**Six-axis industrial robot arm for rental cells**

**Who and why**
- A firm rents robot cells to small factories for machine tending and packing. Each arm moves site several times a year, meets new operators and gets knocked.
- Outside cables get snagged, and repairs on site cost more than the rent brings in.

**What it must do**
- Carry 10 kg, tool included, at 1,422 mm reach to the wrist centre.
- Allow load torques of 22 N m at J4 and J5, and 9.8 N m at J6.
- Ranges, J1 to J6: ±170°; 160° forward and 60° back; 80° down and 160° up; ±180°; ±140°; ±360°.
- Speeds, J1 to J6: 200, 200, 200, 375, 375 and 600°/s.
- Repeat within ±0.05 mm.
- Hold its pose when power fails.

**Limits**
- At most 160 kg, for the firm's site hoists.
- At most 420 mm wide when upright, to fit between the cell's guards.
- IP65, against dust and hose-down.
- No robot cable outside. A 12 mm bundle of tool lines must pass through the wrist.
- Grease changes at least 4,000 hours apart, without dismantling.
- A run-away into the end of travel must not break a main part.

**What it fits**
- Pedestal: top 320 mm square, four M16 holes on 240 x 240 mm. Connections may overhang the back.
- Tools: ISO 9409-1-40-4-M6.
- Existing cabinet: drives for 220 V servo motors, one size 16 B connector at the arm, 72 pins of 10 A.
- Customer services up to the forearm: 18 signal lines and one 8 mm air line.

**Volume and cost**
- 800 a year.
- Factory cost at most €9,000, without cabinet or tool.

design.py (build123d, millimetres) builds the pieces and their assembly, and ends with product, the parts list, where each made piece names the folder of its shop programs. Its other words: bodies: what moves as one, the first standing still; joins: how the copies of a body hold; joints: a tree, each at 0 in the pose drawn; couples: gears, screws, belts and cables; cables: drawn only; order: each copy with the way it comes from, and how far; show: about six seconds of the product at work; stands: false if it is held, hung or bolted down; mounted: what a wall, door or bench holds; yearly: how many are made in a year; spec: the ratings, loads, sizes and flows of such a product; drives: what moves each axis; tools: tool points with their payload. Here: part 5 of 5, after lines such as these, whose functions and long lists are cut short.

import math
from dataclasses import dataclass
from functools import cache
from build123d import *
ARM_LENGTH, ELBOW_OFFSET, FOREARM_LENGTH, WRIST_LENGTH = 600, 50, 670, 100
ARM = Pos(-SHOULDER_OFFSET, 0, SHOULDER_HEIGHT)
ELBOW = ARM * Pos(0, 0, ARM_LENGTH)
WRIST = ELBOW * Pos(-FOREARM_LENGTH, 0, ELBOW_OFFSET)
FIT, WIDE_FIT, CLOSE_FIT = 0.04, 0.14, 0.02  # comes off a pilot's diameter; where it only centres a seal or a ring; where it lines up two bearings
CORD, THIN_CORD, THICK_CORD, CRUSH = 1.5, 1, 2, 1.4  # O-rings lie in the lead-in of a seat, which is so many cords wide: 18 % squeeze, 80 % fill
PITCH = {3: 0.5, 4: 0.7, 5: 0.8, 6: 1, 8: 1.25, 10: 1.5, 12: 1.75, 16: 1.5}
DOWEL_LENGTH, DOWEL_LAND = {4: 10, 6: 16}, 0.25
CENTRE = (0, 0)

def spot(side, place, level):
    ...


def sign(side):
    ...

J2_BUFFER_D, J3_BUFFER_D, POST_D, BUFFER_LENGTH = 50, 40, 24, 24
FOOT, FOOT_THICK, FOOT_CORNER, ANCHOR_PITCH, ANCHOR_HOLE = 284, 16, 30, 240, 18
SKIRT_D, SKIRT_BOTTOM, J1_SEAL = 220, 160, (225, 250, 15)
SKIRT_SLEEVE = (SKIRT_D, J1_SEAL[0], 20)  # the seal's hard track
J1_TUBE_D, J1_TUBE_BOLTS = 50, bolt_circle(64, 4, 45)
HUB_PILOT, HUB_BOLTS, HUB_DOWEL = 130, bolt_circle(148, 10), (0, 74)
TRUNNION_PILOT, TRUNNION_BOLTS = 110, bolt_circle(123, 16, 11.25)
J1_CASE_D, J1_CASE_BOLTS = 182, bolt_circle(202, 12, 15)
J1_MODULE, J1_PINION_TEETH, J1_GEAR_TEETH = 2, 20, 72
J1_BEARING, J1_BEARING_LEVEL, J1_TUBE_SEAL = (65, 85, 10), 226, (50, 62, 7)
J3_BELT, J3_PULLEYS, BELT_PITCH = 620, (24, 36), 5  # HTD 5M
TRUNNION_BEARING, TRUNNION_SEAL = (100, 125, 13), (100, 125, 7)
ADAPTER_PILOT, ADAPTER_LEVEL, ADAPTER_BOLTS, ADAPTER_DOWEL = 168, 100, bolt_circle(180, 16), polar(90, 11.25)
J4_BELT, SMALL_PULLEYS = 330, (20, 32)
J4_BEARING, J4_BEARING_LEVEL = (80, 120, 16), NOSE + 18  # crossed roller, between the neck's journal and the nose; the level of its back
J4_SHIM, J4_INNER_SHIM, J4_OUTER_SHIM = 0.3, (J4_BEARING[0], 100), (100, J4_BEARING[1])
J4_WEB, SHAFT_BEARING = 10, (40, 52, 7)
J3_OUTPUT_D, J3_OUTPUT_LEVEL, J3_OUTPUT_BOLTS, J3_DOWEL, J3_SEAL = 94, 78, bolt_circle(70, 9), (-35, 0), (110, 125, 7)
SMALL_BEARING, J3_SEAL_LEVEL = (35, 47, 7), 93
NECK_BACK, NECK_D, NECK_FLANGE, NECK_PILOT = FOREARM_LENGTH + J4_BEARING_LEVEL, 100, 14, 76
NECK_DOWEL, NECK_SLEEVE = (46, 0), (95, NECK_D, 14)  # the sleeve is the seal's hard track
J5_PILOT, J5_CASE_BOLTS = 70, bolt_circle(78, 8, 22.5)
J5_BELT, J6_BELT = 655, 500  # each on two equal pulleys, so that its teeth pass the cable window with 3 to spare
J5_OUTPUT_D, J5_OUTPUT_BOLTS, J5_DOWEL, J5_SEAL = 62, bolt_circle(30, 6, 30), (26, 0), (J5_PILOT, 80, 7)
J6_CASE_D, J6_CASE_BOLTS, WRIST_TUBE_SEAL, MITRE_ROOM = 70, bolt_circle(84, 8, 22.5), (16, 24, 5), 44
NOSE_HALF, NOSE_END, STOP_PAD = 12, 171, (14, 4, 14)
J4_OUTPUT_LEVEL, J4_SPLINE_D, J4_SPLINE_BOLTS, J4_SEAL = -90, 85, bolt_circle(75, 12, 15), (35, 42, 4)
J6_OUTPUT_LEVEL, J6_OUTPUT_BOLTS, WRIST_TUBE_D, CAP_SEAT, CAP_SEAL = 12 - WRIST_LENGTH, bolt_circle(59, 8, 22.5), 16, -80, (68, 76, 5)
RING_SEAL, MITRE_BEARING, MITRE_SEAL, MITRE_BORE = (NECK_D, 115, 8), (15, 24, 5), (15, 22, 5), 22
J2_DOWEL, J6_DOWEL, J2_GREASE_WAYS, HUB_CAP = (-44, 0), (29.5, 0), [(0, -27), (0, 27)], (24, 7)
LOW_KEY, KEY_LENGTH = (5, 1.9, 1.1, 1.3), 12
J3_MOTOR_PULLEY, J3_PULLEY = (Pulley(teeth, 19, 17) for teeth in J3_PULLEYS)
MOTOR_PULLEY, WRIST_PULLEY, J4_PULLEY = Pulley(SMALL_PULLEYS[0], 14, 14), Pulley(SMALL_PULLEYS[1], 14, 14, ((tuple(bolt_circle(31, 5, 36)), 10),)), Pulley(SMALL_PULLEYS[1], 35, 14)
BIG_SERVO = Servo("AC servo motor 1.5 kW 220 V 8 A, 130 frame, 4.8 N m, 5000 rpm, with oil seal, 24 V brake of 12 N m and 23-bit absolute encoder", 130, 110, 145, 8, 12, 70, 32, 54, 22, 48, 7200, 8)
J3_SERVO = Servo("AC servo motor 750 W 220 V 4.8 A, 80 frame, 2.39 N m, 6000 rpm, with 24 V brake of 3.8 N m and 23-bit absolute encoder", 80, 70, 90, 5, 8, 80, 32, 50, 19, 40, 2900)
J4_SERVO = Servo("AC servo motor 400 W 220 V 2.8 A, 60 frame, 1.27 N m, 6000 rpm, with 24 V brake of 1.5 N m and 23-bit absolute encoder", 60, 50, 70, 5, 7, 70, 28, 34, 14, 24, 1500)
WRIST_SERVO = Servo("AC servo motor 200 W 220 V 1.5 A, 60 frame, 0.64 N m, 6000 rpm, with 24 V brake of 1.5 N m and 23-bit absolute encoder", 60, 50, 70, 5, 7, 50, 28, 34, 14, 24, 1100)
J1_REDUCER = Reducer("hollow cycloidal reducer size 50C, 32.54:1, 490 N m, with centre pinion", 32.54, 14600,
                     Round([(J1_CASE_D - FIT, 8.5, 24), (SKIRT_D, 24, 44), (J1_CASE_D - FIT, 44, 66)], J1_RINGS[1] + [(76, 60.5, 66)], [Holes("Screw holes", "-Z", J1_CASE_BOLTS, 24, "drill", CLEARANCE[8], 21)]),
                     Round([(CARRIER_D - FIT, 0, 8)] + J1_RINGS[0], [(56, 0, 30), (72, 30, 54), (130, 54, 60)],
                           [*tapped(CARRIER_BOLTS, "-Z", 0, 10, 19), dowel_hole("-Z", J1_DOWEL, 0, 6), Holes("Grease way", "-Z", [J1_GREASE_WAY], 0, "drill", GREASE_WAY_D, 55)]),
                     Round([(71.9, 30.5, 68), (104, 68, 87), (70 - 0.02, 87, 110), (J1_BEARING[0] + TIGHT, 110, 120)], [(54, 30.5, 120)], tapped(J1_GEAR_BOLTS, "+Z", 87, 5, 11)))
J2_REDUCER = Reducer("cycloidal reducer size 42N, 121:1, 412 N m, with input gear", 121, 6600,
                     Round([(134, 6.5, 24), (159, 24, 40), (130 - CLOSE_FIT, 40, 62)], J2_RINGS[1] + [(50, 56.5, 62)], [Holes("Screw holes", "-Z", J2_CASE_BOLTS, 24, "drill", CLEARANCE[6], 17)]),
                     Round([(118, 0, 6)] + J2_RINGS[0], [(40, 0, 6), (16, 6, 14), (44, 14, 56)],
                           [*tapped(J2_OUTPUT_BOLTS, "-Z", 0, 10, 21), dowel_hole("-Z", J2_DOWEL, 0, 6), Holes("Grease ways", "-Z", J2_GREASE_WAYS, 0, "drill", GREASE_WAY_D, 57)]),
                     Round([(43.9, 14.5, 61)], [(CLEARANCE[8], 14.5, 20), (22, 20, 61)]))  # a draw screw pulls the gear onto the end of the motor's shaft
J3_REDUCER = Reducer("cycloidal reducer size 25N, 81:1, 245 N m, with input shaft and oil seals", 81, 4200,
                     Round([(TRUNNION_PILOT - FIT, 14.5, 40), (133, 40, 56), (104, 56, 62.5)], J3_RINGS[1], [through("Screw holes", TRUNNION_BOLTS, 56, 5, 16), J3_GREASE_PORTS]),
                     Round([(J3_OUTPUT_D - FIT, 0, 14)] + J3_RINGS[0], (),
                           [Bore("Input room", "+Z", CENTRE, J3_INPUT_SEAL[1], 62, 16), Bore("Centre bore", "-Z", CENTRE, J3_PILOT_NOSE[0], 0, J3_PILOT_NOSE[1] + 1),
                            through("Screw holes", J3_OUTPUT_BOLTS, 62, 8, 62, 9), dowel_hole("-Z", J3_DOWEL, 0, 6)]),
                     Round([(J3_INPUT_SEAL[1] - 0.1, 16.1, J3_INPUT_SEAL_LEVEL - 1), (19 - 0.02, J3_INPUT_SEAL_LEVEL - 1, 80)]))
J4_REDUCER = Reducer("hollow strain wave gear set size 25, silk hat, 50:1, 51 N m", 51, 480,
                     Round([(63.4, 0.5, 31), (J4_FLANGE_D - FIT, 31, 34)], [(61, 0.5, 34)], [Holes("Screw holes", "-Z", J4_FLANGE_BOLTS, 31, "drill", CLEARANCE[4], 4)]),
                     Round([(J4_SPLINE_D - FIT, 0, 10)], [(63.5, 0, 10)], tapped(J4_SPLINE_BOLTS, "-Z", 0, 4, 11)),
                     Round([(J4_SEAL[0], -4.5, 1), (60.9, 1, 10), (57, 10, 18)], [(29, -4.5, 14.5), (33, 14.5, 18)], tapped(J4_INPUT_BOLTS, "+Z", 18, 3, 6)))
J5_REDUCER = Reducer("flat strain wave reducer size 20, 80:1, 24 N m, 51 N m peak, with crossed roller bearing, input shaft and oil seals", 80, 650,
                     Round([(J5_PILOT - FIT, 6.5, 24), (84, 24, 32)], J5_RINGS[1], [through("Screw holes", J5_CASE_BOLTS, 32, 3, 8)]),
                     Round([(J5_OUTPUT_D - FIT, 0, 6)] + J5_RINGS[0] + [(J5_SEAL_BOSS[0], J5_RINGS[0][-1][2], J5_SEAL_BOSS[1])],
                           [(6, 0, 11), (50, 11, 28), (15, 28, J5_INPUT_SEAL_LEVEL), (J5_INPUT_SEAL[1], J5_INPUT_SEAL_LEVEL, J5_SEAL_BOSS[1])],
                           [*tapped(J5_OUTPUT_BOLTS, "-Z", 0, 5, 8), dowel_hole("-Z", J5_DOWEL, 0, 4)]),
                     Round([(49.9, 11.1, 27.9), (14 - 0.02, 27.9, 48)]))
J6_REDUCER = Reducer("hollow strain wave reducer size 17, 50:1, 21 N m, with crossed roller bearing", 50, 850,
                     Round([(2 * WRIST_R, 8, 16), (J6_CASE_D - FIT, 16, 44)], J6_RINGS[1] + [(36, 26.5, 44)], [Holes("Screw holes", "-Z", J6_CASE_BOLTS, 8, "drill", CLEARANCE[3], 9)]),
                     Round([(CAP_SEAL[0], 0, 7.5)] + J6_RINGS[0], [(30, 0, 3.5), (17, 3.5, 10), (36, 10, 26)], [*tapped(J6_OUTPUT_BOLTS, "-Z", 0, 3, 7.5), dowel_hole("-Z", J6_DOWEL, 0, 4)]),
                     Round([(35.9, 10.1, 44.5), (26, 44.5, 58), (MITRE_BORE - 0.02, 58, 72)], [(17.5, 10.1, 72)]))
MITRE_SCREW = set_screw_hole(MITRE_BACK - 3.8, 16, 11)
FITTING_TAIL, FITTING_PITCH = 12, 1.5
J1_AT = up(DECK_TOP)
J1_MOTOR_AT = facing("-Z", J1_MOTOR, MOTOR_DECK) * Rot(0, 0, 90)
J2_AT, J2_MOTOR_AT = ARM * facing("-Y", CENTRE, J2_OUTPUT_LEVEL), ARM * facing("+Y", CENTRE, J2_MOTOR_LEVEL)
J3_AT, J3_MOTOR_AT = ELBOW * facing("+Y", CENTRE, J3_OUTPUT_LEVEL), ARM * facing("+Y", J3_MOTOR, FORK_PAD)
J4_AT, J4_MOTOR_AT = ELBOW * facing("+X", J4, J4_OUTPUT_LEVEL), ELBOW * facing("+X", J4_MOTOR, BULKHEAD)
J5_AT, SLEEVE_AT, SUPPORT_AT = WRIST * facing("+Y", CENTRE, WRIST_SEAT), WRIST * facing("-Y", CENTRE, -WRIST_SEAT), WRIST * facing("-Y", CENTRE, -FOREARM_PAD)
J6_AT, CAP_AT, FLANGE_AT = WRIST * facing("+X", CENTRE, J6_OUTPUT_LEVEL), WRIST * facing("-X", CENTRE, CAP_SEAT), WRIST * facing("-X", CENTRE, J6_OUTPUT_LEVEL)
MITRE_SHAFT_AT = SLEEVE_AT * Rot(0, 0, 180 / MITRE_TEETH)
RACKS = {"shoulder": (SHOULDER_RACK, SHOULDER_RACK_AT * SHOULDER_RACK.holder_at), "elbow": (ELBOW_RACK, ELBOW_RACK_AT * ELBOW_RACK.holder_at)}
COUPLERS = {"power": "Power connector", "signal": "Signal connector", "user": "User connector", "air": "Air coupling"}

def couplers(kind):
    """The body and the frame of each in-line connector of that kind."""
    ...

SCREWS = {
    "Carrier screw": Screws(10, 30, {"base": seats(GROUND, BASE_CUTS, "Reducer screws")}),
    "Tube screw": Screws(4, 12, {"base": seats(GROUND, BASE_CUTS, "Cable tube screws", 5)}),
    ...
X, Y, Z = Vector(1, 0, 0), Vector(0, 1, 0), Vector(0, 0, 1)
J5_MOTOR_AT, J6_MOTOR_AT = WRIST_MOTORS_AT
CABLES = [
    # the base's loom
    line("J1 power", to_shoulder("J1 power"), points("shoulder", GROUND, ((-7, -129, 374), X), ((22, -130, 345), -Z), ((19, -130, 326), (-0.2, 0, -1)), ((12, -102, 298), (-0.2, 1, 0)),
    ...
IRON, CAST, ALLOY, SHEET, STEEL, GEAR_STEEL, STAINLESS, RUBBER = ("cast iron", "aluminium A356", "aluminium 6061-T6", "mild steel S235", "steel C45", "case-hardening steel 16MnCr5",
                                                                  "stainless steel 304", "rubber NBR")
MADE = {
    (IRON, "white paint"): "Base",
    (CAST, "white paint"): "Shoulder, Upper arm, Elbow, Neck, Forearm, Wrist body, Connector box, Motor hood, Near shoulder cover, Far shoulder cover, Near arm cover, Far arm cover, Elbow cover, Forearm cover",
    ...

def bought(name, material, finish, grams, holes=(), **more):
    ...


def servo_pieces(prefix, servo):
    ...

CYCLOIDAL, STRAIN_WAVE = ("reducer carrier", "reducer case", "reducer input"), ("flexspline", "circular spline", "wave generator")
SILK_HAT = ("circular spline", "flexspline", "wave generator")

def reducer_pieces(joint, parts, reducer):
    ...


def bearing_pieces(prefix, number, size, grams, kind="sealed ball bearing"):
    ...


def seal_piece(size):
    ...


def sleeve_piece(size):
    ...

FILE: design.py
def shim_piece(size):
    return bought("precision shim ring, steel, {} x {} x {}".format(*size, J4_SHIM), "steel", "steel", (size[1] ** 2 - size[0] ** 2) * J4_SHIM / 162)


def dowel_piece(d):
    return bought(f"diamond locating pin, hardened and ground steel, shank {d - CLOSE_FIT:g}, head {d - FIT:g}, {DOWEL_LENGTH[d]} long", "steel", "steel", d ** 2 * DOWEL_LENGTH[d] / 190)


def o_ring_piece(d, cord):
    return bought(f"O-ring NBR {d - 1} x {cord}", RUBBER, "black rubber", max(1, d * cord ** 2 / 320))


def belt_piece(length, pulley):
    return bought(f"timing belt HTD {length}-5M-{pulley.width - 5}", "rubber", "black rubber", length * (pulley.width - 5) / 270)


def fitting(name, finish, grams, d):
    return bought(name, "brass", finish, grams, threads=[{"male": True, "d": d, "pitch": FITTING_PITCH, "from": [0, 0, 0], "to": [0, 0, -FITTING_TAIL]}])


OUTSIDE_SCREWS = ("Floor screw, Plate screw, Connector screw, Earth screw, Hood screw, Shoulder cover screw, Arm cover screw, Elbow cover screw, Forearm cover screw, Ring screw, "
                  "Ramp screw, Floor clamp screw, Wrist grease plug, Port plug, Cover plug, Bracket screw, Blanking screw, Elbow plug").split(", ")
DOG_SCREW = SCREWS["Dog screw"]
PIECES = {
    **{name: {"folder": name.lower().replace(" ", "_"), "material": material, "finish": finish} for (material, finish), names in MADE.items() for name in names.split(", ")},
    **servo_pieces("Large", BIG_SERVO), **servo_pieces("J3", J3_SERVO), **servo_pieces("J4", J4_SERVO), **servo_pieces("Wrist", WRIST_SERVO),
    **reducer_pieces("J1", CYCLOIDAL, J1_REDUCER), **reducer_pieces("J2", CYCLOIDAL, J2_REDUCER), **reducer_pieces("J3", CYCLOIDAL, J3_REDUCER),
    **reducer_pieces("J4", SILK_HAT, J4_REDUCER), **reducer_pieces("J5", STRAIN_WAVE, J5_REDUCER), **reducer_pieces("J6", STRAIN_WAVE, J6_REDUCER),
    **bearing_pieces("Gear bearing", 6813, J1_BEARING, 130), **bearing_pieces("Trunnion bearing", "6820 C3", TRUNNION_BEARING, 310), **bearing_pieces("Small bearing", 6807, SMALL_BEARING, 30),
    **bearing_pieces("Mitre bearing", "6802 C3", MITRE_BEARING, 8), **bearing_pieces("Shaft bearing", 6808, SHAFT_BEARING, 33), **bearing_pieces("J4 bearing", "RB8016", J4_BEARING, 700, "crossed roller bearing"),
    "Skirt seal": seal_piece(J1_SEAL), "J1 tube seal": seal_piece(J1_TUBE_SEAL), "Trunnion seal": seal_piece(TRUNNION_SEAL), "J3 seal": seal_piece(J3_SEAL),
    "Ring seal": seal_piece(RING_SEAL), "Wrist seal": seal_piece(J5_SEAL), "Cap seal": seal_piece(CAP_SEAL), "Wrist tube seal": seal_piece(WRIST_TUBE_SEAL),
    "J4 seal": seal_piece(J4_SEAL), "Mitre seal": seal_piece(MITRE_SEAL), "Trunnion O-ring": o_ring_piece(TRUNNION_PILOT, THICK_CORD),
    "J3 reducer seal": bought(J3_REDUCER.name, "rubber FKM", "black rubber", 3), "J5 reducer seal": bought(J5_REDUCER.name, "rubber FKM", "black rubber", 1),
    "Hub cap": bought("sealing cap NBR on steel, {} x {}".format(*HUB_CAP), RUBBER, "black rubber", 4),
    "Skirt sleeve": sleeve_piece(SKIRT_SLEEVE), "Neck sleeve": sleeve_piece(NECK_SLEEVE), "J4 inner shim": shim_piece(J4_INNER_SHIM), "J4 outer shim": shim_piece(J4_OUTER_SHIM),
    **{f"{name} O-ring": o_ring_piece(d, CORD) for name, d in (("Tube", J1_TUBE_D), ("J1", J1_CASE_D), ("Hub", HUB_PILOT), ("Pilot", TRUNNION_PILOT), ("Adapter", ADAPTER_PILOT))},
    **{f"{name} O-ring": o_ring_piece(d, THIN_CORD) for name, d in (("Neck", NECK_PILOT), ("J5", J5_PILOT), ("J6", J6_CASE_D))},
    "J3 belt": belt_piece(J3_BELT, J3_PULLEY), "J4 belt": belt_piece(J4_BELT, J4_PULLEY), "J5 belt": belt_piece(J5_BELT, WRIST_PULLEY), "J6 belt": belt_piece(J6_BELT, WRIST_PULLEY),
    **{name: bought(f"hardened and ground Zerol mitre gear, {hand} hand, module 1.5, 26 teeth, bore 22 with keyway", "steel", "steel", 60, [MITRE_SCREW])
       for name, hand in (("Mitre gear", "right"), ("Left-hand mitre gear", "left"))},
    "Key": bought(f"parallel key DIN 6885 A 5 x 5 x {KEY_LENGTH}", "steel", "steel", 2), "Low key": bought(f"low parallel key DIN 6885-3 A 5 x 3 x {KEY_LENGTH}", "steel", "steel", 1),
    "Dowel": dowel_piece(6), "Small dowel": dowel_piece(4), "Clinch nut": {"bought": "CLINCH M5"},
    "Buffer": bought(f"crush bush PA6 {POST_D} x {J2_BUFFER_D} x {BUFFER_LENGTH}", "PA6", "white plastic", 41),
    "J3 buffer": bought(f"polyurethane bush {POST_D} x {J3_BUFFER_D} x {BUFFER_LENGTH}, 90 Shore A", "polyurethane", "white plastic", 23),
    "Power connector": bought("in-line connector pair, keyed, 9 pins 250 V 13 A, leading earth", "PA6", "black plastic", 9),
    "Signal connector": bought("in-line connector pair, keyed, screened, 8 pins 30 V 2 A", "PA6", "black plastic", 8),
    "User connector": bought("in-line connector pair, keyed, 19 pins 30 V 1 A", "PA6", "black plastic", 8),
    "Air coupling": bought("push-in straight coupling for 8 mm tube, 10 bar", "acetal (POM)", "blue plastic", 6),
    "Stop pad": bought("polyurethane bumper pad {} x {} x {}, 90 Shore A".format(*STOP_PAD), "polyurethane", "black rubber", 1),
    "Cell": bought("lithium cell ER26500 3.6 V 8.5 Ah in a shrink sleeve, with leads and plug", "PVC", "blue plastic", 55),
    "Main connector": bought("heavy-duty connector size 16 B, 72 pins, 250 V 10 A, bulkhead housing with gasket and two levers, IP65", "aluminium", "grey paint", 380),
    "User socket": fitting("circular socket M16, 19 pins, 30 V 1 A, IP67", "nickel", 45, 16),
    "Air union": fitting("push-in bulkhead union for 8 mm tube, M16, 10 bar, with sealing ring", "nickel", 30, 16),
    "Breather": fitting("pressure vent M12, IP68", "nickel", 12, 12),
    "Release button": fitting("push button M16, hold to run, 24 V 5 A, IP67", "nickel", 20, 16),
    "Panel nut": {"bought": "ISO4035 M16x1.5"}, "Breather nut": {"bought": "ISO4035 M12x1.5"},
    "Earth washer": bought("serrated lock washer DIN 6798 A 5.3", "steel", "stainless steel", 0.4),
    "J3 plate washer": {"bought": "ISO7089 M5"}, "Small plate washer": {"bought": "ISO7089 M4"},
    # Earth screws go in dry, on bare milled metal.
    # The others go in with medium thread locker, which also seals the tapped holes that run through a wall; flat flanges without a ring or gasket,
    # and the heads of the floor clamp's screws, get liquid gasket
    **{name: {"bought": f"{kind.standard} M{kind.d}x{kind.length} " + ("A2" if name in OUTSIDE_SCREWS else "45H" if kind.standard == "ISO4026" else "12.9 zinc flake"),
              "finish": "stainless steel" if name in OUTSIDE_SCREWS else "zinc steel"} for name, kind in SCREWS.items()},
    "Dog screw": bought(f"socket button head screw M{DOG_SCREW.d} x {DOG_SCREW.length}, class 12.9, zinc flake", "steel", "zinc steel", 35,
                        threads=[{"male": True, "d": DOG_SCREW.d, "pitch": PITCH[DOG_SCREW.d], "from": [0, 0, 0], "to": [0, 0, -DOG_SCREW.length]}]),
}


def copies(names):
    """Copies from a list in words; a name without a number is its first copy."""
    return [name if name[-2] == "-" or name[-3] == "-" else f"{name}-1" for name in names.split(", ")]


def screws_of(name, body=None, side=None, piece=None):
    """The copies of a screw (or of its washer, as piece) on one body, or those whose heads look to one side, with their frames."""
    frames = [(owner, frame) for owner, frames in SCREWS[name].places.items() for frame in frames]
    return {f"{piece or name}-{k}": frame for k, (owner, frame) in enumerate(frames, 1)
            if body in (None, owner) and (not side or frame.z_axis.direction.dot(spot(side, CENTRE, sign(side))) > 0.9)}


def in_holder(body):
    """The in-line connectors of that body's rack, in words."""
    return ", ".join(f"{piece}-{k}" for kind, piece in COUPLERS.items() for k, (owner, _) in enumerate(couplers(kind), 1) if owner == body)


WASHERS = {"Earth screw": "Earth washer", "J3 plate screw": "J3 plate washer", "Small plate screw": "Small plate washer"}
BODIES = {
    "base": "Base",
    "shoulder": "Shoulder, J1 reducer case, Gear bearing outer ring, J1 tube seal, Large stator, Large brake, Large encoder, Hood gasket, Motor hood, Stop dog, Stop post-1, Stop post-2, Buffer-1, Buffer-2, Shoulder clamp, "
                "Shoulder gasket-1, Shoulder gasket-2, Near shoulder cover, Far shoulder cover, J2 hub, J2 reducer carrier, Trunnion, Trunnion bearing inner ring, "
                "Skirt sleeve, Loom liner-2, Hub cap, Dowel-2, Dowel-3, J1 O-ring, Hub O-ring, Pilot O-ring-1, Trunnion O-ring-1, Trunnion liner-1, Trunnion liner-2, Shoulder bracket, Shoulder holder, " + in_holder("shoulder"),
    "upper arm": "Upper arm, J2 reducer case, J2 adapter, Large stator-2, Large brake-2, Large encoder-2, Trunnion bearing outer ring, Trunnion seal, Arm clamp, Stop post-3, J3 buffer, Near arm gasket, Far arm gasket, "
                 "Near arm cover, Far arm cover, J3 stator, J3 brake, J3 encoder, J3 motor plate, J3 belt, J3 reducer case, Trunnion-2, Trunnion bearing inner ring-2, "
                 "Arm liner, Dowel-4, Adapter O-ring, Pilot O-ring-2, Trunnion O-ring-2, Trunnion liner-3, Trunnion liner-4, Encoder guard",
    "elbow": "Elbow, J3 reducer carrier, J3 seal, Trunnion bearing outer ring-2, Trunnion seal-2, Elbow gasket, Elbow cover, J4 stator, J4 brake, J4 encoder, J4 motor plate, J4 belt, "
             "Small bearing outer ring, J4 flexspline, Blue ring, Ring seal, J3 reducer seal, Elbow grommet, Tube guide, Dowel-5, J3 pilot, Shaft bearing outer ring, J4 bearing outer ring, J4 outer shim, Bearing cap, "
             "Elbow bracket, Elbow holder, " + in_holder("elbow"),
    "forearm": "Forearm, Forearm grommet, Neck, J4 circular spline, J4 cable tube, Forearm gasket-1, Forearm gasket-2, Window gasket-1, Window gasket-2, Forearm cover-1, Forearm cover-2, User socket-2, Air union-2, "
               "Wrist stator-1, Wrist stator-2, Wrist brake-1, Wrist brake-2, Wrist encoder-1, Wrist encoder-2, Wrist motor plate-1, Wrist motor plate-2, J5 belt, J6 belt, J5 circular spline, "
               "Wrist support, Small bearing outer ring-2, Neck sleeve, Dowel-6, Small dowel-1, Neck O-ring, J5 O-ring-1, J5 O-ring-2, J4 output plate, J4 seal, J4 bearing inner ring, J4 inner shim, Tube mouth",
    "wrist": "Wrist body, J5 flexspline, Wrist seal-1, Wrist seal-2, Wrist sleeve, Small bearing inner ring-2, Mitre bearing outer ring-1, Mitre bearing outer ring-2, J6 circular spline, Wrist cap, Cap seal, Wrist tube seal, "
             "Small dowel-2, J6 O-ring, Mitre seal, J5 reducer seal",
    "flange": "Tool flange, J6 flexspline, Wrist tube, Small dowel-3",
    "J1 gear": "J1 gear, J1 reducer input, Gear bearing inner ring",
    "J1 rotor": "Large rotor, J1 pinion",
    "J2 rotor": "Large rotor-2, J2 reducer input",
    "J3 input": "J3 reducer input, J3 pulley",
    "J3 rotor": "J3 rotor, J3 motor pulley",
    "J4 input": "J4 wave generator, J4 drive shaft, Small bearing inner ring, Shaft bearing inner ring, J4 pulley, Low key",
    "J4 rotor": "J4 rotor, Motor pulley",
    "J5 input": "J5 wave generator, Wrist pulley",
    "J5 rotor": "Wrist rotor, Wrist pulley-4",
    "J6 input": "J6 wave generator, Mitre gear",
    "J6 mitre": "Mitre shaft, Left-hand mitre gear, Key, Low key-2, Wrist pulley-2, Mitre bearing inner ring-1, Mitre bearing inner ring-2",
    "J6 rotor": "Wrist rotor-2, Wrist pulley-3",
}
# The pressed bearing rings have the usual light fits (k5, N7) against a shoulder, and retaining compound besides
PRESSED = [
    "Elbow grommet, Elbow", "Forearm grommet, Forearm", "Skirt seal, Base", "J1 tube seal, Shoulder", "Gear bearing inner ring, J1 reducer input",
    "Trunnion bearing outer ring, Upper arm", "Trunnion seal, Upper arm",
    "Trunnion bearing outer ring-2, Elbow", "Trunnion seal-2, Elbow", "J3 seal, Elbow",
    "Small bearing outer ring, Elbow", "Small bearing inner ring, J4 drive shaft", "Ring seal, Blue ring",
    "Small bearing outer ring-2, Wrist support", "Small bearing inner ring-2, Wrist sleeve", "Wrist seal-1, Wrist body", "Wrist seal-2, Wrist body", "Wrist tube seal, Wrist body", "Cap seal, Wrist cap",
    "Mitre bearing outer ring-1, Wrist sleeve", "Mitre bearing outer ring-2, Wrist sleeve", "Mitre bearing inner ring-1, Mitre shaft", "Mitre bearing inner ring-2, Mitre shaft",
    "Hub cap, J2 hub", "Clinch nut-1, Floor clamp", "Clinch nut-2, Floor clamp",
    "Stop post-1, Shoulder", "Stop post-2, Shoulder", "Stop post-3, Upper arm", "J2 adapter, Upper arm", "J3 pilot, Elbow", "Mitre seal, Wrist sleeve",
    "Shaft bearing outer ring, Elbow", "Shaft bearing inner ring, J4 drive shaft", "J4 seal, J4 output plate",
    "Shoulder holder, Shoulder bracket", "Elbow holder, Elbow bracket", *[f"{copy}, {body.capitalize()} holder" for body in RACKS for copy in copies(in_holder(body))],
]
# The outer ring of J1's gear bearing has a standing load, and no press reaches it: it slides into its seat, in medium retaining compound.
# The diamond pins are set in it too; a gauge gives their height and turns their lands before it cures.
GLUED = ["Gear bearing outer ring, Shoulder", "J4 cable tube, Neck", "Wrist tube, Tool flange", "Window gasket-1, Forearm", "Window gasket-2, Forearm", "Buffer-1, Stop post-1", "Buffer-2, Stop post-2", "J3 buffer, Stop post-3",
         "Skirt sleeve, Shoulder", "Neck sleeve, Neck", "J1 tube liner, J1 cable tube", "Stop pad-1, Stop block", "Stop pad-2, Stop block",
         *[f"Trunnion liner-{k}, Trunnion-{(k + 1) // 2}" for k in (1, 2, 3, 4)], "Encoder guard, Large encoder-2", "Tube mouth, J4 cable tube",
         "Dowel-1, Base", "Dowel-2, J2 hub", "Dowel-3, J2 hub", "Dowel-4, Upper arm", "Dowel-5, Elbow", "Dowel-6, Forearm", "Small dowel-1, Neck", "Small dowel-2, Wrist body", "Small dowel-3, Tool flange"]


def hinge(name, on, moves, at, axis, limits=None):
    return {"name": name, "type": "hinge", "on": on, "moves": moves, "at": list(at.position), "axis": list(axis), **({"range": limits} if limits else {})}


def spinner(name, on, at, axis):
    return hinge(name, on, name, at, axis)


def couple(follows, drive, between, **how):
    return {"follows": follows, "drive": drive, "between": copies(between), **how}


def drive(joint, motor, rated, peak, speed, **more):
    return {"joint": joint, "by": copies(motor), "rated": rated, "peak": peak, "speed": speed, "brake": True, **more}


def put(names, side=None, travel=60):
    step = {"put": [names] if names[0] == "@" else copies(names)}
    return [step | ({"from": list(spot(side, CENTRE, sign(side))), "travel": travel} if side else {})]


def fasten(name, body=None, side=None):
    """The screws of that name with their washers, each along its own axis."""
    steps = []
    for piece in ([WASHERS[name]] if name in WASHERS else []) + [name]:
        ways = {}
        for copy, frame in screws_of(name, body, side, piece).items():
            ways.setdefault(tuple(round(v, 4) + 0 for v in frame.z_axis.direction), []).append(copy)
        steps += [{"put": names, "from": list(way), "travel": SCREWS[name].length + 20} for way, names in ways.items()]
    return steps


def from_scoops(name):
    """Screws that are laid into their scoops from the side, and then run in."""
    return [{"put": [copy], "path": [[40, 0, 0], [0, math.copysign(40, frame.position.Y), 0]]} for copy, frame in screws_of(name).items()]


def group(name, *steps):
    return [{"group": name, "steps": [step for some in steps for step in some]}]


def wound(belt):
    return [{"put": copies(belt), "in_place": "wound"}]


def servo(prefix, k=1):
    return ", ".join(f"{prefix} {part}-{k}" for part in ("stator", "rotor", "brake", "encoder"))


def reducer(joint, parts):
    return ", ".join(f"{joint} {part}" for part in parts)


def bearing(prefix, k=1):
    return f"{prefix} inner ring-{k}, {prefix} outer ring-{k}"


def stop(k, buffer):
    return put(f"Stop post-{k}", "+Y") + [{"put": copies(buffer), "path": [[0, -BUFFER_LENGTH - 1, 0], [0, 0, 80]]}]


def trunnion(k, body):
    return (group(f"trunnion {k}", put(f"Trunnion-{k}"), put(f"Trunnion liner-{2 * k - 1}", "-Y"), put(f"Trunnion liner-{2 * k}", "+Y"))
            + put(f"Trunnion O-ring-{k}", "-Y") + put(f"@trunnion {k}", "-Y", 80) + fasten("Trunnion screw", body))


def rack_on(body, entry, side):
    name = body.capitalize()
    return group(f"{body} rack", put(f"{name} bracket"), put(f"{name} holder", entry), put(in_holder(body), entry)) + put(f"@{body} rack", side, 90) + fasten(f"{name} rack screw")


def lay_in(key, at):
    return [{"put": copies(key), "from": list(at.x_axis.direction), "travel": 80}]


def small_drive(joint, motor, plate, pulley, side, body):
    return group(f"{joint} motor", put(motor), put(plate, side), fasten("Small motor screw", body, {"+": "-", "-": "+"}[side[0]] + side[1]), put(pulley, side),
                 fasten("Short set screw", f"{joint} rotor"), fasten("Set screw", f"{joint} rotor"))


ORDER = [
    # J1
    put("Base"), put("Skirt seal", "+Z"), fasten("Port plug", "base"), put("Dowel-1", "+Z", 100),
    group("stop block", put("Stop block"), put("Stop pad-1", "-Y"), put("Stop pad-2", "+Y")), put("@stop block", "+Z"), fasten("Stop screw"),
    group("turntable", put("Shoulder"), put("Skirt sleeve", "-Z"), put("J1 O-ring", "-Z"),
          # The bearing is pressed on at the bench, with a split anvil under the gear.
          group("J1 unit", put(reducer("J1", CYCLOIDAL)), put("J1 gear", "+Z"), fasten("Gear screw"), put(bearing("Gear bearing"), "+Z")), put("@J1 unit", "-Z", 120), fasten("J1 case screw"),
          put("Stop dog", "-X"), fasten("Dog screw"), fasten("Port plug", "shoulder")),
    put("@turntable", "+Z", 120), fasten("Carrier screw"), put("Tube O-ring", "-Z", 120), put("J1 cable tube", "-Z", 280), fasten("Tube screw"), fasten("Earth screw", side="-Z"),
    put("J1 tube seal", "+Z", 120), put("J1 tube liner", "+Z", 260),
    put("Pilot O-ring-1", "+Z", 400), group("J1 motor", put(servo("Large")), put("J1 pinion", "-Z"), fasten("Set screw", "J1 rotor")), put("@J1 motor", "+Z", 400), fasten("Large motor screw", "shoulder"),
    put("Hood gasket", "+Z", 260), put("Motor hood", "+Z", 260), fasten("Hood screw"),

    # J2: motor and reducer go in as one unit; to change it, the arm is slung, its loom is parted at the shoulder's rack, hub and trunnion are drawn, and it is lifted out of the fork
    group("arm", put("Upper arm"), put(bearing("Trunnion bearing"), "-Y"), put("Trunnion seal", "-Y"), fasten("Port plug", "upper arm"), fasten("Blanking screw"),
          group("J2 drive", put("J2 adapter"), put(reducer("J2", CYCLOIDAL), "+Y", 90), fasten("J2 case screw"), put(servo("Large", 2), "-Y", 80), fasten("Large motor screw", "upper arm"),
                fasten("Draw screw"), put("Encoder guard", "-Y")),
          put("Adapter O-ring", "+Y"), put("Dowel-4", "+Y"), put("@J2 drive", "+Y", 240), fasten("Adapter screw")),
    stop(1, "Buffer-1"), stop(2, "Buffer-2"), put("@arm", "+Z", 260), put("Hub O-ring", "+Y"),
    group("hub", put("J2 hub"), put("Hub cap", "+Y"), put("Dowel-2, Dowel-3", "-Y")), put("@hub", "+Y"), fasten("J2 output screw"), fasten("Hub screw"), fasten("J2 grease plug"),
    trunnion(1, "shoulder"),
    # J3 and J4
    group("elbow", put("Elbow"), put(bearing("Trunnion bearing", 2), "-Y"), put("Trunnion seal-2", "-Y"), put("J3 pilot", "+Y"), put("J3 seal", "+Y"), put("Dowel-5", "+Y"),
          put(bearing("Small bearing"), "+X", 80), put("Elbow grommet", "+X"),
          group("J4 unit", put(reducer("J4", SILK_HAT)), put("J4 drive shaft", "+X"), fasten("Drive shaft screw"), put(bearing("Shaft bearing"), "+X", 130)), put("@J4 unit", "-X", 200), fasten("J4 case screw"),
          group("J4 output", put("J4 output plate"), put("J4 seal", "+X")), put("@J4 output", "-X"), fasten("Spline screw"),
          put("J4 outer shim", "-X"), put(bearing("J4 bearing"), "-X"), put("Bearing cap", "-X"), fasten("Bearing cap screw"),
          [{"put": ["Low key-1"], "path": [[0, 0, 10], [60, 0, 0]]}], put("J4 pulley", "+X"), fasten("Short set screw", "J4 input"),
          small_drive("J4", servo("J4"), "J4 motor plate", "Motor pulley", "+X", "elbow"), put("@J4 motor", "+X", 180), fasten("Small plate screw", "elbow"), wound("J4 belt"),
          group("ring", put("Blue ring"), put("Ring seal", "+X")), put("@ring", "-X"), fasten("Ring screw"), fasten("Port plug", "elbow"), fasten("Elbow plug")),
    stop(3, "J3 buffer"), put("@elbow", "+Z", 220), put("Pilot O-ring-2", "+Y"),
    group("J3 unit", put(reducer("J3", (*CYCLOIDAL, "reducer seal"))), fasten("J3 grease plug")), put("@J3 unit", "+Y", 100),
    fasten("J3 output screw"), fasten("J3 case screw"), trunnion(2, "upper arm"),
    put("J3 pulley", "+Y"), fasten("Set screw", "J3 input"),
    group("J3 motor", put(servo("J3")), put("J3 motor plate", "+Y"), fasten("J3 motor screw"), put("J3 motor pulley", "+Y"), fasten("Short set screw", "J3 rotor")),
    put("@J3 motor", "+Y", 200), fasten("J3 plate screw"), wound("J3 belt"),
    group("neck", put("Neck"), put("Neck sleeve", "+X"), put("J4 inner shim", "+X"), put("Small dowel-1", "+X"), put("J4 cable tube", "+X"), put("Tube mouth", "-X", 240)), put("@neck", "-X", 220), fasten("J4 output screw"),
    put("Tube guide", "+X"), fasten("Guide screw"),
    # J5 and J6
    group("forearm", put("Forearm"), put("Forearm grommet", "+X"), put("Neck O-ring", "+X"), put("Dowel-6", "+X")), put("@forearm", "-X"), from_scoops("Neck screw"), put("User socket-2, Air union-2", "+Z"),
    group("wrist", put("Wrist body"), put("Wrist seal-1", "-Y"), put("Wrist seal-2", "+Y"), put("Wrist tube seal", "+X"), put("J6 O-ring", "-X"), put("Small dowel-2", "+Y"), fasten("Wrist grease plug")),
    put("@wrist", "-X", 130), put("J5 O-ring-1", "-Y"), put("J5 O-ring-2", "+Y"), put(reducer("J5", (*STRAIN_WAVE, "reducer seal")), "+Y"), fasten("J5 output screw"), fasten("J5 flange screw", side="+Y"),
    group("J6 unit", put(reducer("J6", STRAIN_WAVE)), put("Mitre gear", "+X"), fasten("Mitre screw", "J6 input")), put("@J6 unit", "-X", 90),
    group("cap", put("Wrist cap"), put("Cap seal", "+X")), put("@cap", "-X"), fasten("Cap screw"),
    group("flange", put("Tool flange"), put("Small dowel-3", "+X"), put("Wrist tube", "+X")), put("@flange", "-X", 160), fasten("Flange screw"),
    # The first bearing is pressed into the bare sleeve. The shaft is pressed into it against a tube that backs the inner ring through the sleeve's bore, before the seal closes that way.
    group("mitre drive", put("Wrist sleeve"), put(bearing("Mitre bearing"), "+Y"),
          group("geared shaft", put("Mitre shaft"), lay_in("Low key-2", MITRE_SHAFT_AT), put("Left-hand mitre gear", "+Y"), fasten("Mitre screw", "J6 mitre")), put("@geared shaft", "+Y", 70),
          put("Mitre seal", "-Y"), put(bearing("Mitre bearing", 2), "-Y")),
    put("@mitre drive", "-Y", 80), fasten("Sleeve screw"), put("Wrist support", "-Y"), fasten("J5 flange screw", side="-Y"), put(bearing("Small bearing", 2), "-Y"),
    lay_in("Key", MITRE_SHAFT_AT), put("Wrist pulley-1", "+Y"), fasten("Set screw", "J5 input"), put("Wrist pulley-2", "-Y"), fasten("Set screw", "J6 mitre"),
    small_drive("J5", servo("Wrist"), "Wrist motor plate", "Wrist pulley-4", "+Y", "forearm"), put("@J5 motor", "+Y", 130),
    small_drive("J6", servo("Wrist", 2), "Wrist motor plate-2", "Wrist pulley-3", "-Y", "forearm"), put("@J6 motor", "-Y", 130),
    fasten("Small plate screw", "forearm"), wound("J5 belt"), wound("J6 belt"),
    # Harness and connector box. The base, the arm and the wrist each have their own loom, which is laid in loose as that link is built; its ends are drawn through the tubes and trunnions plug by plug.
    # Every clamp and rack then goes on from outside, under a cover. To change J4's belt, the elbow's rack is unplugged and taken off with the tube guide, and the belt slips over the six loose ends.
    rack_on("shoulder", "-Z", "-Y"), rack_on("elbow", "-Y", "+X"),
    put("Loom liner-2, Arm liner", "-Y"), put("Shoulder clamp, Arm clamp", "-Y"), fasten("Clamp screw"),
    group("floor", put("Floor plate"), put("Loom liner-1", "+Z"), group("floor clamp", put("Floor clamp"), put("Clinch nut-1, Clinch nut-2", "+Z")), put("@floor clamp", "+Z"), fasten("Floor clamp screw")),
    put("Floor gasket", "-Z"), put("@floor", "-Z"), fasten("Floor screw"),
    put("Box gasket", "+X"), put("Connector box", "+X"), fasten("Box screw"), fasten("Earth screw", side="+X"), fasten("Earth screw", side="-Y"), put("Battery board", "+X"), fasten("Board screw"),
    put("Cell-1", "+X"), put("Cell-2", "+X"), put("Cell clamp", "+X"), fasten("Cell clamp screw"),
    group("panel", put("Connector plate"), put("Main connector, User socket, Air union, Release button, Breather", "+X"), fasten("Connector screw"), put("Panel nut-1, Panel nut-2, Panel nut-3, Breather nut", "-X")),
    put("Plate gasket", "+X"), put("@panel", "+X"), fasten("Plate screw"),
    # covers
    put("Shoulder gasket-1, Near arm gasket, Forearm gasket-1, Window gasket-1", "-Y", 90), put("Near shoulder cover, Near arm cover, Forearm cover-1", "-Y", 90),
    put("Shoulder gasket-2, Far arm gasket, Forearm gasket-2, Window gasket-2", "+Y", 90), put("Far shoulder cover, Far arm cover, Forearm cover-2", "+Y", 90),
    put("Elbow gasket", "+X"), put("Elbow cover", "+X"),
    fasten("Shoulder cover screw"), fasten("Arm cover screw"), fasten("Ramp screw"), fasten("Forearm cover screw"), fasten("Elbow cover screw"), fasten("Bracket screw"), fasten("Cover plug"),
]


def pose(seconds, *angles):
    return {"move": {f"J{k}": angle for k, angle in enumerate(angles, 1)}, "seconds": seconds}


product = {
    "name": "Six-axis industrial robot arm, 10 kg, 1,422 mm",
    "yearly": 800,
    "pieces": PIECES,
    "bodies": {body: copies(names) + [copy for name in SCREWS for piece in {name, WASHERS.get(name, name)} for copy in screws_of(name, body, piece=piece)] for body, names in BODIES.items()},
    "joins": [copies(pair) + ["press"] for pair in PRESSED] + [copies(pair) + ["glue"] for pair in GLUED],
    "joints": [
        hinge("J1", "base", "shoulder", J1_AT, Z, [-170, 170]),
        hinge("J2", "shoulder", "upper arm", ARM, Y, [-160, 60]),
        # J3's whole range is clear with the forearm's covers to the sides; with J4 turned a quarter, the controller must stop it some 5 degrees short of -80.
        hinge("J3", "upper arm", "elbow", ELBOW, Y, [-80, 160]),
        hinge("J4", "elbow", "forearm", J4_AT, X, [-180, 180]),
        hinge("J5", "forearm", "wrist", WRIST, Y, [-140, 140]),
        hinge("J6", "wrist", "flange", J6_AT, X, [-360, 360]),
        spinner("J1 gear", "shoulder", J1_AT, Z), spinner("J1 rotor", "shoulder", J1_MOTOR_AT, Z), spinner("J2 rotor", "upper arm", J2_MOTOR_AT, Y),
        spinner("J3 input", "upper arm", J3_AT, Y), spinner("J3 rotor", "upper arm", J3_MOTOR_AT, Y), spinner("J4 input", "elbow", J4_AT, X), spinner("J4 rotor", "elbow", J4_MOTOR_AT, X),
        spinner("J5 input", "forearm", J5_AT, Y), spinner("J5 rotor", "forearm", J5_MOTOR_AT, Y),
        spinner("J6 input", "wrist", J6_AT, X), spinner("J6 mitre", "wrist", SLEEVE_AT, Y), spinner("J6 rotor", "forearm", J6_MOTOR_AT, Y),
    ],
    "couples": [
        couple("J1 gear", "J1", "J1 reducer input, J1 reducer carrier", ratio=-J1_REDUCER.ratio, unit=True),
        couple("J1 rotor", "J1 gear", "J1 pinion, J1 gear", ratio=-J1_GEAR_TEETH / J1_PINION_TEETH),
        couple("J2 rotor", "J2", "J2 reducer input, J2 reducer carrier", ratio=-J2_REDUCER.ratio, unit=True),
        couple("J3 input", "J3", "J3 reducer input, J3 reducer carrier", ratio=J3_REDUCER.ratio, unit=True),
        couple("J3 rotor", "J3 input", "J3 motor pulley, J3 pulley", belt="J3 belt-1"),
        couple("J4 input", "J4", "J4 wave generator, J4 circular spline", ratio=J4_REDUCER.ratio, unit=True),
        couple("J4 rotor", "J4 input", "Motor pulley, J4 pulley", belt="J4 belt-1"),
        couple("J5 input", "J5", "J5 wave generator, J5 flexspline", ratio=-J5_REDUCER.ratio, unit=True),
        couple("J5 rotor", "J5 input", "Wrist pulley-4, Wrist pulley", belt="J5 belt-1"),
        couple("J6 input", "J6", "J6 wave generator, J6 flexspline", ratio=-J6_REDUCER.ratio, unit=True),
        couple("J6 mitre", "J6 input", "Left-hand mitre gear, Mitre gear", ratio=-1),
        # The mitre shaft lies on J5's axis, so J6's motor also turns once for each turn of J5 (the drive's "with"); this couple leaves that share out
        couple("J6 rotor", "J6 mitre", "Wrist pulley-3, Wrist pulley-2", belt="J6 belt-1"),
    ],
    # Rated and peak pass neither the reducer's figures nor motor times gearing. Stretched out level with 10 kg, J2 needs all of its rated torque, which is a mean over the cycle.
    # There the controller holds the arm to 9 rad/s2 about J2, and J2 asks 830 N m. J4's crossed roller bearing (C 30.1 kN, C0 42.1 kN) bears 410 N m of tilt running and 2,060 standing.
    # With the load 124 beyond the flange it carries 126 N m at rest and 284 at that rate; when the mains fail and the brakes alone stop the arm, 443.
    # Just past their ranges the dog stops J1, and bushes on solid posts stop J2 and J3. In a run-away, J2 brings 380 J with its rotor: the bush crushes over 9 at 43 to 53 kN, which takes 400 J,
    # and is then replaced. A post's pin bears 75 kN and its seat in the cheek 60; the drive's peak gives 8.
    "drives": [
        drive("J1", "Large stator, Large rotor", 440, 1200, 200),
        drive("J2", "Large stator-2, Large rotor-2", 412, 1029, 200),
        drive("J3", "J3 stator, J3 rotor", 220, 612, 200),
        drive("J4", "J4 stator, J4 rotor", 51, 127, 375),
        drive("J5", "Wrist stator, Wrist rotor", 24, 51, 375),
        drive("J6", "Wrist stator-2, Wrist rotor-2", 21, 44, 600, **{"with": "J5"}),
    ],
    "tools": [{"on": "Tool flange-1", "at": list((WRIST * Pos(-WRIST_LENGTH, 0, 0)).position), "payload_kg": 10}],
    # The cabinet (200 to 250 V, 23 A, 4.5 kW) holds the breaker, six servo drivers with current limits, the fused 24 V supply and the stop circuit; all reaches the arm through the main connector.
    #   motor rails, 220 V three-phase: J1 and J2 8 A (24 A peak, 1.5 mm2, three pins a phase), J3 4.8 A (14 A, 1 mm2, two pins), J4 2.8 A (8.4 A), J5 and J6 1.5 A (4.5 A, 0.5 mm2);
    #     one orange cable a motor, with its earth. No 10 A pin carries over 8.4 A at peak. Pins: 33 phases, 7 brakes, 16 encoders, 6 screens, 2 back-up, 2 release; 66 of 72
    #   brake rail, 24 V 3 A: a pair in each orange cable, from that driver's brake output; the brakes close without current
    #   brake release, 24 V 1 A: a battery-backed supply ahead of the stop contactors, through the button on the plate (white twin lead) and the cabinet's axis selector
    #     to one brake's pair; that brake is open for as long as the button is held, also after a stop or without mains
    #   encoder rail, 5 V 0.6 A, with RS-485 and the 3.6 V back-up: one green cable from each encoder to its driver's feedback input
    #   back-up, 3.6 V 1 mA: two cells on red twin leads to the battery board, whose diodes let them be changed in turn, and on to the connector's encoder pins
    #   user lines, 18 x 30 V 0.5 A (grey), and air, 8 mm at 5.9 bar (blue): from the plate to the forearm
    #   earth: yellow leads, 2.5 mm2, from the connector to a screw in the box and on to one under the base's deck; each link with a motor is earthed through that motor's cable
    #   in-line connectors: twelve under the near shoulder cover and six under the elbow cover, each keyed to its own line; a motor's has two 13 A pins a phase, a leading earth and the brake's pair
    #   stop button, guard and enabling switch: two channels in the cabinet. The drivers brake the arm on its ramp (stop category 1), and a safe timer then cuts the motor rails and the brake rail
    "cables": CABLES,
    "order": [step for steps in ORDER for step in steps],
    "show": [pose(1.2, -65, -20, -5, 0, -65, -60), pose(0.5, -65, -42, -12, 0, -36, -60), pose(0.6, -65, -10, 10, 0, -90, -60), pose(1.4, 60, 10, 25, 95, 70, 200),
             pose(0.9, 110, -38, -8, 0, -44, 300), pose(1.4, 0, 0, 0, 0, 0, 0)],
    "stands": False,
    "mounted": ["Base-1"],
    "spec": {"grams": 130000, "volts": 220, "watts": 3650, "ip": 65, "mates": [["Base-1", f"holes {ANCHOR_PITCH}"], ["Tool flange-1", "PCD 40"]],
             "loads": [{"on": "Tool flange-1", "newtons": 100, "way": [0, 0, -1]}, *[{"joint": joint, "newton_metres": moment} for joint, moment in (("J4", 22), ("J5", 22), ("J6", 9.8))]]},
}
